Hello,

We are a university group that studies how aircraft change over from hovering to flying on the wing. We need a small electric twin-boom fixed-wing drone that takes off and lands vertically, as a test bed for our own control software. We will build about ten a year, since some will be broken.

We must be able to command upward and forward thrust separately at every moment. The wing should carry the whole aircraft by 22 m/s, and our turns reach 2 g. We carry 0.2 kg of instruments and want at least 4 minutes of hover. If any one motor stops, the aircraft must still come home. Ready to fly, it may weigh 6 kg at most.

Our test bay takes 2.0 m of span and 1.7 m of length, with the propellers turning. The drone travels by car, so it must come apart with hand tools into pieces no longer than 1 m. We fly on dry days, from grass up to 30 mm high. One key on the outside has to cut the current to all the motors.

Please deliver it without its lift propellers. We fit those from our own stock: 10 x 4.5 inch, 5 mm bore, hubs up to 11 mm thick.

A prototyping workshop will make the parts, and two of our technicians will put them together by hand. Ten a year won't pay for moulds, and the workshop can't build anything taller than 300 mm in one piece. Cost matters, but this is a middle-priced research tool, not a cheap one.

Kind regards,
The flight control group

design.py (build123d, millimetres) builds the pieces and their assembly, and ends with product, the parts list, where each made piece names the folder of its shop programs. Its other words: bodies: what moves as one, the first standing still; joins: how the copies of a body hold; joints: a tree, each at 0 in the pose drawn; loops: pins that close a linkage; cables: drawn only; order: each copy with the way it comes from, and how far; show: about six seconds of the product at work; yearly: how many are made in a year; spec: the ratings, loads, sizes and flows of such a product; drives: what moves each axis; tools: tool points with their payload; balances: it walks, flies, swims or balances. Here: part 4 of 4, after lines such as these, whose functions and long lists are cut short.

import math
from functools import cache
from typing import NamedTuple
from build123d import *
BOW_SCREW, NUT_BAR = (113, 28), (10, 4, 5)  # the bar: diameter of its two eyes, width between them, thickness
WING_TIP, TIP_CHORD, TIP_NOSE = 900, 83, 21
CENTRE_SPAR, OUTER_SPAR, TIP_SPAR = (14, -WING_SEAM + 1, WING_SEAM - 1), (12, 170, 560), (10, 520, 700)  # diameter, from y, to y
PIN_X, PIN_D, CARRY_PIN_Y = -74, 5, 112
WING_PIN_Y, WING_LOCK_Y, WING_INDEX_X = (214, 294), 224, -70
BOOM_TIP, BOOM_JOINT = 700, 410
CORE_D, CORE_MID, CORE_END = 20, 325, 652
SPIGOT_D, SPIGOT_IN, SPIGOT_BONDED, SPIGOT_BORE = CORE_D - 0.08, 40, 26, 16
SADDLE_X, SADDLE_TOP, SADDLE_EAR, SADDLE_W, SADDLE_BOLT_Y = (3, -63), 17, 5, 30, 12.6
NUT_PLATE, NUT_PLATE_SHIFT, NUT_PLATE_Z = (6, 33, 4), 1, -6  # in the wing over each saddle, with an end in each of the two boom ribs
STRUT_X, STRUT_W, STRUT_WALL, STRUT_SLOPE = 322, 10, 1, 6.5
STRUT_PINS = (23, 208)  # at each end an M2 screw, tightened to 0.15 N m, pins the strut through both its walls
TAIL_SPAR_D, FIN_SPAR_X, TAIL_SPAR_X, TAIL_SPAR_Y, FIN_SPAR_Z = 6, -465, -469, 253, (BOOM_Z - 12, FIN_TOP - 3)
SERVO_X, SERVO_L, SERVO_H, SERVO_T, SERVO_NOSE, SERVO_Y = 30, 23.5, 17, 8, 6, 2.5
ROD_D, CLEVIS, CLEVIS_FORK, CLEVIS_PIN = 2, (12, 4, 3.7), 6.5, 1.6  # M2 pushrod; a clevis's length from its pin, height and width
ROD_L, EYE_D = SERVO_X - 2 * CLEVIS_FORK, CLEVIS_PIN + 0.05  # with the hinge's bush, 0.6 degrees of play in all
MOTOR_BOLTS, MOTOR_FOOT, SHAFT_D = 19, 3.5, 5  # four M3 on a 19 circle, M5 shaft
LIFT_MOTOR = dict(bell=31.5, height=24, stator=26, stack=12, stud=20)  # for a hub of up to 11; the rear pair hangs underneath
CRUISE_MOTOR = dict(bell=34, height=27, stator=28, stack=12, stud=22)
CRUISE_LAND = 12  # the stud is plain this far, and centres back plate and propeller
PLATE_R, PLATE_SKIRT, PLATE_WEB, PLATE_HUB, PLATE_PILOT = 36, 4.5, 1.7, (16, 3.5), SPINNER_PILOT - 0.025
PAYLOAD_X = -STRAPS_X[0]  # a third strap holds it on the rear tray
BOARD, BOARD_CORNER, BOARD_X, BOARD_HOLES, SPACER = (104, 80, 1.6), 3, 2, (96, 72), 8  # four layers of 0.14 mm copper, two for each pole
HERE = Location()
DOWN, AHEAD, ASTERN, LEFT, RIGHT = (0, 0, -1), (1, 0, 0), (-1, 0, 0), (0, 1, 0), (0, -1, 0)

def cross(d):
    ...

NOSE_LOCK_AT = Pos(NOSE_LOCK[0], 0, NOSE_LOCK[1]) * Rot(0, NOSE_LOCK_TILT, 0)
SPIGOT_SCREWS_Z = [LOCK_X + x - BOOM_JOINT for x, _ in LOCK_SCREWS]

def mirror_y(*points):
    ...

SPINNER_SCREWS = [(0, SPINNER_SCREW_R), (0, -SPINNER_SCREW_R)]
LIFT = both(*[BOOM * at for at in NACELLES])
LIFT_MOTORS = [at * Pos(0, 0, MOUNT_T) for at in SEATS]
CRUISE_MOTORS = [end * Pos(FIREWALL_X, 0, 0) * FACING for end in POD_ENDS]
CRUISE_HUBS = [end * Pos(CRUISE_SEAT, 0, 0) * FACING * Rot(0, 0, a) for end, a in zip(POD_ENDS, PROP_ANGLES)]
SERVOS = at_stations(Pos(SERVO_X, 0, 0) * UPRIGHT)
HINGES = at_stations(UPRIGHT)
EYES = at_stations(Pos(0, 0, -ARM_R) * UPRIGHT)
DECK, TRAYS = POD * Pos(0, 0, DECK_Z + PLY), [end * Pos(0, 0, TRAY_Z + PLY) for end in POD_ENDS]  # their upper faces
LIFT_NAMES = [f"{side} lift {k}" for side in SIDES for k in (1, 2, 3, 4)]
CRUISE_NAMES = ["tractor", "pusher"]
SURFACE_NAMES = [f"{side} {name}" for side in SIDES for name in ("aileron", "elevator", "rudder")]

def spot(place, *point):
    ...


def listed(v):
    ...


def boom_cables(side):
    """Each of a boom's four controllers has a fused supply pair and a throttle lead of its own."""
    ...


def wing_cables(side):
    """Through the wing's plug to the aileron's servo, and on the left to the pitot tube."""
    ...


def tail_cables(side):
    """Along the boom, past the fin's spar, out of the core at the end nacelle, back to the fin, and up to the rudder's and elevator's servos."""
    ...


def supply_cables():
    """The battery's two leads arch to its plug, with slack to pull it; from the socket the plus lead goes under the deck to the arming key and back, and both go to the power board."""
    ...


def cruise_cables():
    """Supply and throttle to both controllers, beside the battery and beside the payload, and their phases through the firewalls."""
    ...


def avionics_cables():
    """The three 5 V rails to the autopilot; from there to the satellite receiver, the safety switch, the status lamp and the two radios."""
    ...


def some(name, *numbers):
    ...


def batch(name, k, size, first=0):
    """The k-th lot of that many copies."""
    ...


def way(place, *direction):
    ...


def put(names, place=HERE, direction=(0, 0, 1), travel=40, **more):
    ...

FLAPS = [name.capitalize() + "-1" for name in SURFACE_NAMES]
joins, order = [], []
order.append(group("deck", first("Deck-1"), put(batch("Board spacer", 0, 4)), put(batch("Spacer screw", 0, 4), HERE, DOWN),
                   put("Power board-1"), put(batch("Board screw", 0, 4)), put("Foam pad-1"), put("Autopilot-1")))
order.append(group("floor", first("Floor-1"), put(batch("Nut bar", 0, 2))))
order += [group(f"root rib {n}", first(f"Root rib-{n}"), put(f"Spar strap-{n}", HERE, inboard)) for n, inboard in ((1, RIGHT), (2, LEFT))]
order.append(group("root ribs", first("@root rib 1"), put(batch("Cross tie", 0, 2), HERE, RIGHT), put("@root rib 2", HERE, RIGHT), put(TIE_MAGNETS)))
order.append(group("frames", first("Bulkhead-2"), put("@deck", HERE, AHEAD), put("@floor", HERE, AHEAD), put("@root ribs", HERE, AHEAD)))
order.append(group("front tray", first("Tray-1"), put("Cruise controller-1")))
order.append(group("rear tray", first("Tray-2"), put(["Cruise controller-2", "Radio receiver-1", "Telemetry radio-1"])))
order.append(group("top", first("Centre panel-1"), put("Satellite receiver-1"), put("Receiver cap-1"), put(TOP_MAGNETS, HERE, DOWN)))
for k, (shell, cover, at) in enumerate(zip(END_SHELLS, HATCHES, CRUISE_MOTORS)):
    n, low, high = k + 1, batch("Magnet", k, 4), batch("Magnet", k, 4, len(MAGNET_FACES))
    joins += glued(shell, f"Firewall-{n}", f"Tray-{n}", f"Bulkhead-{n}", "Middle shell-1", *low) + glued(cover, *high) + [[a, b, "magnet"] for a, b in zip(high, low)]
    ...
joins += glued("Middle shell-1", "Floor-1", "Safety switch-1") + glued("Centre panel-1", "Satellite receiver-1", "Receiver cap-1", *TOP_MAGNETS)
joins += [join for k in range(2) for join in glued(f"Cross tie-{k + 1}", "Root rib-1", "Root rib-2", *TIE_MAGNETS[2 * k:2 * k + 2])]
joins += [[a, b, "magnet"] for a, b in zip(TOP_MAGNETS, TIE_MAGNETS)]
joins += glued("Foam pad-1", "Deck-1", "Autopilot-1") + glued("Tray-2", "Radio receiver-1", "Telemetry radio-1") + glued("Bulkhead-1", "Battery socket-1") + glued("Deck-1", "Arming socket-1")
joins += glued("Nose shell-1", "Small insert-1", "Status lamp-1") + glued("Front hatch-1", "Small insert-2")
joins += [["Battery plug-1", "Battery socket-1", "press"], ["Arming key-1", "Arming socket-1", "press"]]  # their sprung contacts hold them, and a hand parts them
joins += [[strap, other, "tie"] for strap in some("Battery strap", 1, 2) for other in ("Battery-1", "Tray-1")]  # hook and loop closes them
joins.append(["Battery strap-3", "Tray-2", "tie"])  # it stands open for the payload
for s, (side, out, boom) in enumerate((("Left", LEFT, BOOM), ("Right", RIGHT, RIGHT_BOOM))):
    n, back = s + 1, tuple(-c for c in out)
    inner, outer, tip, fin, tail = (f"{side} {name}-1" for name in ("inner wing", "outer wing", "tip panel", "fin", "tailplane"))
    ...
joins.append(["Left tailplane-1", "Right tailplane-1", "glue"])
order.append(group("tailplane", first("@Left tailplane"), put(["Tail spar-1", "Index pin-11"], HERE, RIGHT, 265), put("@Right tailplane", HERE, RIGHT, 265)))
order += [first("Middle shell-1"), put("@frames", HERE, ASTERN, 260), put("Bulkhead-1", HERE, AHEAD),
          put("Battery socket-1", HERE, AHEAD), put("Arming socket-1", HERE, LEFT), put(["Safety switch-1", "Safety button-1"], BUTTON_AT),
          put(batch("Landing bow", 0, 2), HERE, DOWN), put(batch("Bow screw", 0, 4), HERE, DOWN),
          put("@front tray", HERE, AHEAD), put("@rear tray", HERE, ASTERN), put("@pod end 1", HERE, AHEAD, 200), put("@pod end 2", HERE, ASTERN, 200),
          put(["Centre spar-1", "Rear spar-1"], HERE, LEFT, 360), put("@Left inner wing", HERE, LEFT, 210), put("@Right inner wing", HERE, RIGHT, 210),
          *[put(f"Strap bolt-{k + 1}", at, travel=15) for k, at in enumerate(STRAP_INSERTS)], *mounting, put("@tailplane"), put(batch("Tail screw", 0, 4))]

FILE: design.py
for k, at in enumerate(CRUISE_HUBS):
    stack = (f"Back plate-{k + 1}", f"Propeller-{k + 1}", f"Shaft washer-{k + 9}", f"Shaft nut-{k + 9}", f"Spinner-{k + 1}", batch("Spinner screw", k, 2))
    order += [put(name, at) for name in stack]
order += [put("Battery-1", travel=180), {"put": batch("Battery strap", 0, 3), "in_place": "tied"}, put("Battery plug-1", HERE, AHEAD, 16),
          put("@top"), put("@hatch 1", travel=80), put("@hatch 2", travel=80), put("Lock plate-5", NOSE_LOCK_AT), put(some("Hatch lock screw", 1, 2), NOSE_LOCK_AT),
          put("Arming key-1", HERE, LEFT)]


def hinge(name, on, moves, place, x=0, y=0, **more):
    return {"name": name, "type": "hinge", "on": on, "moves": moves, "at": listed(spot(place, x, y, 0)), "axis": way(place, 0, 0, 1), **more}


bodies, joints, loops, drives = {"frame": ["Middle shell-1"]}, [], [], []
for k, name in enumerate(LIFT_NAMES):
    bodies[name + " rotor"] = [f"{part}-{k + 1}" for part in ("Lift motor bell", "Shaft washer", "Shaft nut")]
    joints.append(hinge(name, "frame", name + " rotor", LIFT_MOTORS[k]))
    drives.append({"joint": name, "by": [f"Lift motor windings-{k + 1}", f"Lift motor bell-{k + 1}"], "rated": 0.22, "peak": 0.23, "speed": 9500 * 6})  # its controller holds the peak
for k, name in enumerate(CRUISE_NAMES):
    bodies[name + " rotor"] = [*[f"{part}-{k + 1}" for part in ("Cruise motor bell", "Back plate", "Propeller", "Spinner")],
                               f"Shaft washer-{k + 9}", f"Shaft nut-{k + 9}", *batch("Spinner screw", k, 2)]
    joints.append(hinge(name, "frame", name + " rotor", CRUISE_MOTORS[k]))
    drives.append({"joint": name, "by": [f"Cruise motor windings-{k + 1}", f"Cruise motor bell-{k + 1}"], "rated": 0.25, "peak": 0.37, "speed": 11000 * 6})
for k, name in enumerate(SURFACE_NAMES):
    throw, n = 25 if "rudder" in name else 20, k + 1
    bodies.update({name: [FLAPS[k], f"Horn-{n}", *batch("Hinge bush", k, 2)], name + " arm": [f"Servo arm-{n}"], name + " rod": [f"Pushrod-{n}", *batch("Clevis", k, 2)]})
    joints += [hinge(name + " servo", "frame", name + " arm", SERVOS[k], range=[-throw, throw]), hinge(name, "frame", name, HINGES[k]),
               hinge(name + " rod", name + " arm", name + " rod", EYES[k], SERVO_X)]
    loops.append({"between": [name + " rod", name], "at": listed(EYES[k].position), "axis": way(EYES[k], 0, 0, 1)})
    drives.append({"joint": name + " servo", "by": [f"Servo case-{n}", f"Servo arm-{n}"], "rated": 0.2, "peak": 0.27, "speed": 500})


def flying(lift, cruise, roll, pitch, yaw, seconds):
    """Turns of the rotors so far, diagonal partners against each other, and where the surfaces stand."""
    move = {name: 360 * lift * (1 if k % 4 == 0 else -1) * (1 if k < 4 else -1) for k, name in enumerate(LIFT_NAMES)}
    move.update(tractor=-360 * cruise, pusher=360 * cruise)
    move.update({name + " servo": angle for name, angle in zip(SURFACE_NAMES, (roll, pitch, yaw, roll, -pitch, yaw))})
    return {"move": move, "seconds": seconds, "steady": True}


def made(name, material, finish, **more):
    return {name: {"folder": name.lower().replace(" ", "_"), "material": material, "finish": finish, **more}}


def unit(name, material, finish, grams, **more):
    return {"bought": name, "material": material, "finish": finish, "grams": grams, **more}


def thread(male, d, pitch, a, b):
    return {"male": male, "d": d, "pitch": pitch, "from": list(a), "to": list(b)}


def motor(kind, name, sizes, grams, land=0):
    holes = [thread(False, 3, 0.5, (x, y, 0), (x, y, MOTOR_FOOT)) for x, y in cross(MOTOR_BOLTS)]
    shaft = [thread(True, SHAFT_D, 0.8, (0, 0, sizes["height"] + land), (0, 0, sizes["height"] + sizes["stud"]))]
    return {f"{kind} motor base": unit(name, "aluminium 7075", "black anodised", grams[0], threads=holes),
            f"{kind} motor windings": unit(name, "copper on silicon steel", "#4a2a18 paint", grams[1]),
            f"{kind} motor bell": unit(name, "aluminium and steel", "black anodised", grams[2], threads=shaft)}


def carbon(d, z0, z1):
    length = z1 - z0
    return unit(f"carbon fibre tube {d} x {d - 2}, roll-wrapped, {length:g} long", "carbon fibre", "black plastic", round(math.pi * (d - 1) * 0.95 * length * 1.55e-3, 1))


WHITE, BLACK, ALLOY = "white paint", "black plastic", "aluminium 6061-T6"
PRINTED = ["Middle shell", "Nose shell", "Tail shell", "Front hatch", "Rear hatch", "Centre panel", "Receiver cap", "Pylon", "Nacelle A", "Nacelle B", "Front boom",
           *[f"{side} {name}" for side in ("Left", "Right")
             for name in ("inner wing", "outer wing", "tip panel", "aileron", "rear boom", "fin", "rudder", "tailplane", "elevator")]]
SERVO, BUTTON_NAME = "thin wing servo 8 mm, metal gears, plug-in lead, 5 V, 0.27 N m", "safety switch, push button 12 mm with LED, 5 V"
LAMP_NAME, QS8_RATING = "status lamp 12 mm, three-colour LED, 5 V 0.2 W", "150 A, 300 A for ten seconds"
pieces = {}
for entry in (*[made(name, "resin", WHITE) for name in PRINTED],
              *[made(name, "plywood", "birch") for name in ("Bulkhead", "Floor", "Deck", "Tray", "Root rib", "Cross tie", "Firewall")],
              made("Landing bow", "aluminium 7075-T6", "black anodised"), made("Cross mount", ALLOY, "black anodised"), made("Cooling plate", ALLOY, "#9aa0a0 paint"),
              made("Servo cover", ALLOY, WHITE), made("Lock plate", ALLOY, WHITE), made("Horn", "ABS", "white plastic"), made("Foam pad", "foam", "grey foam"),
              made("Strut", "aluminium 6063-T6", "#b4babb paint", threads=[
                  thread(False, 2, 0.4, (0, -STRUT_PINS[0], -STRUT_W / 2), (0, -STRUT_PINS[0], STRUT_W / 2)),
                  thread(False, 2, 0.4, (-STRUT_W / 2, -STRUT_PINS[1], 0), (STRUT_W / 2, -STRUT_PINS[1], 0))]),
              made("Boom sleeve", ALLOY, "aluminium"), made("Saddle", ALLOY, "aluminium"),
              made("Boom spigot", ALLOY, "aluminium", threads=[thread(False, 2, 0.4, (-SPIGOT_D / 2, 0, z), (-SPIGOT_BORE / 2, 0, z)) for z in SPIGOT_SCREWS_Z]),
              made("Wing pin", "aluminium 7075-T6", "aluminium", threads=[thread(False, 2.5, 0.45, *[(0, y, WING_LOCK_Y - WING_PIN_Y[0]) for y in (PIN_D / 2, -PIN_D / 2)])]),
              made("Spinner", ALLOY, "chrome"),
              made("Back plate", ALLOY, "black anodised", threads=[thread(False, 2.5, 0.45, (x, y, PLATE_HUB[1]), (x, y, 0)) for x, y in SPINNER_SCREWS]),
              made("Nut bar", ALLOY, "aluminium", threads=[thread(False, 4, 0.7, (x, y, NUT_BAR[2]), (x, y, 0)) for x, y in mirror_y((0, BOW_SCREW[1]))]),
              made("Power board", "FR4", "green"), made("Spar strap", "stainless steel 304", "stainless steel"),
              made("Nut plate", ALLOY, "aluminium", threads=[thread(False, 2.5, 0.45, (x, y, 0), (x, y, NUT_PLATE[2])) for x, y in mirror_y((0, SADDLE_BOLT_Y))])):
    pieces.update(entry)
pieces.update({name: {"bought": size} for name, size in {
    "Magnet": "MAGNET 6x3", "Bow screw": "ISO7380 M4x12",
    "Board screw": "ISO7380 M3x5", "Spacer screw": "ISO7380 M3x6", "Firewall screw": "ISO7380 M3x6", "Motor screw": "ISO7380 M3x5",
    "Spinner screw": "ISO4762 M2.5x25", "Wing lock screw": "ISO7380 M2.5x10", "Saddle screw": "ISO4762 M2.5x16", "Strap bolt": "ISO7380 M3x8",
    "Strut pin": "ISO4762 M2x12", "Tie pin": "ISO4762 M2x12", "Hinge pin": "ISO2338 2x12", "Index pin": "ISO2338 2x14", "Shaft washer": "ISO7089 M5", "Shaft nut": "ISO7040 M5",
    "Pushrod": f"ROD M2x{ROD_L:g}", "Large insert": "INSERT M3x4", "Medium insert": "INSERT M2.5x4", "Small insert": "INSERT M2x3"}.items()})
pieces.update({name: {"bought": size, "finish": finish} for name, size, finish in (
    ("Mount screw", "ISO4762 M3x6", "blackened steel"), ("Tail screw", "ISO4762 M2.5x12", "blackened steel"), ("Cover screw", "TAPPING 1.7x6", "blackened steel"),
    ("Boom lock screw", "ISO10642 M2x8", "stainless steel"), ("Hatch lock screw", "ISO10642 M2x6", WHITE))})
pieces.update({
    **motor("Lift", "brushless outrunner motor 2612, 600 KV, 0.22 N m rated, 25.2 V 22 A, shaft 5", LIFT_MOTOR, (8, 32, 27)),
    **motor("Cruise", "brushless outrunner motor 2812, 600 KV, 25.2 V 24 A, shaft 5", CRUISE_MOTOR, (11, 35, 32), CRUISE_LAND),
    "Lift controller": unit("brushless speed controller 30 A, 25.2 V, with heat spreader and adjustable current limit", "circuit board", BLACK, 7),
    "Cruise controller": unit("brushless speed controller 40 A, 25.2 V", "circuit board", BLACK, 26),
    "Propeller": unit("propeller 10 x 6, two blades, left-hand", "pa6, glass-filled", BLACK, 16),
    "Servo case": unit(SERVO, "aluminium", "black anodised", 7.5),
    "Servo arm": unit(SERVO, "steel and pom", "white plastic", 0.8),
    "Clevis": unit("snap clevis M2 with 1.6 pin", "pom", "white plastic", 0.2, flexible=True, threads=[thread(False, ROD_D, 0.4, (CLEVIS[0], 0, 0), (CLEVIS_FORK, 0, 0))]),
    "Hinge bush": unit("plain bearing bush 2 x 3.5 x 3, self-lubricating", "pom", "grey plastic", 0.03),
    "Battery": unit("lithium polymer battery pack 6S 22.2 V 4000 mAh 45C, with protection board and thermistor", "lithium polymer", "blue plastic", 590),
    "Battery strap": unit("hook-and-loop battery strap 16 x 250", "webbing", "black fabric", 3, flexible=True),
    "Battery socket": unit(f"QS8-S socket, {QS8_RATING}", "pa6", BLACK, 16),
    "Battery plug": unit(f"QS8-S plug, {QS8_RATING}", "pa6", BLACK, 16),
    "Arming socket": unit(f"QS8-S socket, {QS8_RATING}", "pa6", BLACK, 16),
    "Arming key": unit(f"QS8-S anti-spark arming key, main switch, {QS8_RATING}", "pa6", "red plastic", 20),
    "Status lamp": unit(LAMP_NAME, "pa6", BLACK, 2),
    "Status lens": unit(LAMP_NAME, "pc", "clear", 0.1),
    "Safety switch": unit(BUTTON_NAME, "pa6", BLACK, 3),
    "Safety button": unit(BUTTON_NAME, "stainless steel", "stainless steel", 0.5),
    "Autopilot": unit("flight controller with gyros, barometer and buzzer, 16 outputs on two servo rails, 5 V 2 W", "circuit board in abs", "dark grey plastic", 39),
    "Satellite receiver": unit("GNSS receiver with compass, 5 V 0.3 W", "circuit board in abs", BLACK, 12),
    "Radio receiver": unit("radio control receiver 2.4 GHz with aerial, 5 V 0.3 W", "circuit board in abs", BLACK, 7),
    "Telemetry radio": unit("telemetry radio 915 MHz with aerial, 5 V 0.5 W", "circuit board in abs", BLACK, 19),
    "Pitot tube": unit("pitot tube 4 mm with airspeed sensor in its root, 5 V 0.1 W", "aluminium", "aluminium", 5),
    "Boom socket": unit("blind-mate socket, 2 poles 30 A and 8 signal poles", "pa6", "yellow plastic", 4),
    "Boom plug": unit("blind-mate plug, 2 poles 30 A and 8 signal poles", "pa6", "yellow plastic", 3),
    "Pylon socket": unit("blind-mate socket, 8 poles 20 A and 14 signal poles", "pa6", BLACK, 5),
    "Pylon plug": unit("blind-mate plug, 8 poles 20 A and 14 signal poles", "pa6", BLACK, 5),
    "Wing socket": unit("blind-mate socket, 7 poles 3 A", "pa6", BLACK, 1.2),
    "Wing plug": unit("blind-mate plug, 7 poles 3 A", "pa6", BLACK, 1.2),
    "Tail socket": unit("blind-mate socket, 3 poles 3 A", "pa6", BLACK, 0.4),
    "Tail plug": unit("blind-mate plug, 3 poles 3 A", "pa6", BLACK, 0.3),
    "Board spacer": unit(f"aluminium round spacer M3 x {SPACER}, threaded, outside 6", "aluminium", "aluminium", 0.46, threads=[thread(False, 3, 0.5, (0, 0, 0), (0, 0, SPACER))]),
    "Centre spar": carbon(*CENTRE_SPAR), "Outer spar": carbon(*OUTER_SPAR), "Tip spar": carbon(*TIP_SPAR), "Middle core": carbon(CORE_D, -CORE_MID, CORE_MID),
    "End core": carbon(CORE_D, BOOM_JOINT, CORE_END), "Rear core": carbon(CORE_D, BOOM_JOINT, CORE_END),
    "Fin spar": carbon(TAIL_SPAR_D, *FIN_SPAR_Z), "Tail spar": carbon(TAIL_SPAR_D, -TAIL_SPAR_Y, TAIL_SPAR_Y),
    "Rear spar": unit(f"carbon fibre rod {PIN_D}, {2 * CARRY_PIN_Y} long", "carbon fibre", BLACK, 7)})

product = {
    "name": "Twin-boom VTOL fixed-wing drone",
    "yearly": 10,
    "pieces": pieces,
    "bodies": bodies,
    "joins": joins,
    "joints": joints,
    "loops": loops,
    "drives": drives,
    "balances": True,
    "tools": [{"on": "Tray-2", "at": [PAYLOAD_X, 0, TRAYS[1].position.Z], "payload_kg": 0.2}],
    # Motor rail, 22.2 V: battery (180 A), QS8-S plug and arming key (it cuts all ten drives), 8 AWG, shunts on the power board. Hover draws about 35.5 A.
    #   The lift controllers are set to 14.5 A each, and a cruise motor's peak is 23 A: 162 A for all ten, for some seconds in the transition.
    #   Each lift motor: a 20 A fuse, an XT30 and an 18 AWG pair of its own, through the pylon's plug (and the boom's), to its 30 A controller.
    #   Each cruise motor: a 30 A fuse, an XT60 and a 14 AWG pair to its 40 A controller. Three phase leads reach each motor.
    #   A short blows one fuse; the other drives and the three 5 V rails, each with a 2 A fuse, run on.
    # Two servo rails, 5 V, 3 A each: a converter and a 22 AWG pair for the three servos of a side (1 A each at stall), through the autopilot's outputs.
    # Avionics rail, 5 V, 3 A: a third converter, to the autopilot, with the voltage and current signals. The autopilot feeds the satellite receiver
    #   (serial port and I2C), both radios (serial), the pitot's sensor (I2C), the status lamp and the safety switch, which holds all outputs off.
    #   Its 16 outputs: a throttle lead with its ground to each of ten controllers, and a three-core lead to each of six servos.
    # The leads' own small plugs, their sleeves at the edges that they pass, and their slack at motors, servos and centre panel are left out
    "cables": [*supply_cables(), *cruise_cables(), *avionics_cables(),
               *[one for harness in (boom_cables, wing_cables, tail_cables) for side in (1, -1) for one in harness(side)]],
    "order": order,
    "show": [flying(0, 0, 20, 20, 25, 0.6), flying(0, 0, -20, -20, -25, 0.8), flying(4, 0, 0, 0, 0, 1.4), flying(8, 3, 0, -12, 0, 1.2),
             flying(8, 6, 18, 0, 20, 1), flying(8, 9, 0, 0, 0, 1)],
    "spec": {"grams": 4150,
             "size": [2 * BOOM_TIP, 2 * WING_TIP, None], "volts": 22.2,
             "loads": [*[{"on": f"Lift motor base-{k + 1}", "newtons": 11, "way": way(at, 0, 0, -1 if k % 4 == 3 else 1)} for k, at in enumerate(LIFT)],
                       *[{"on": f"Cruise motor base-{n}", "newtons": 16, "way": AHEAD} for n in (1, 2)]]},  # full thrust
}
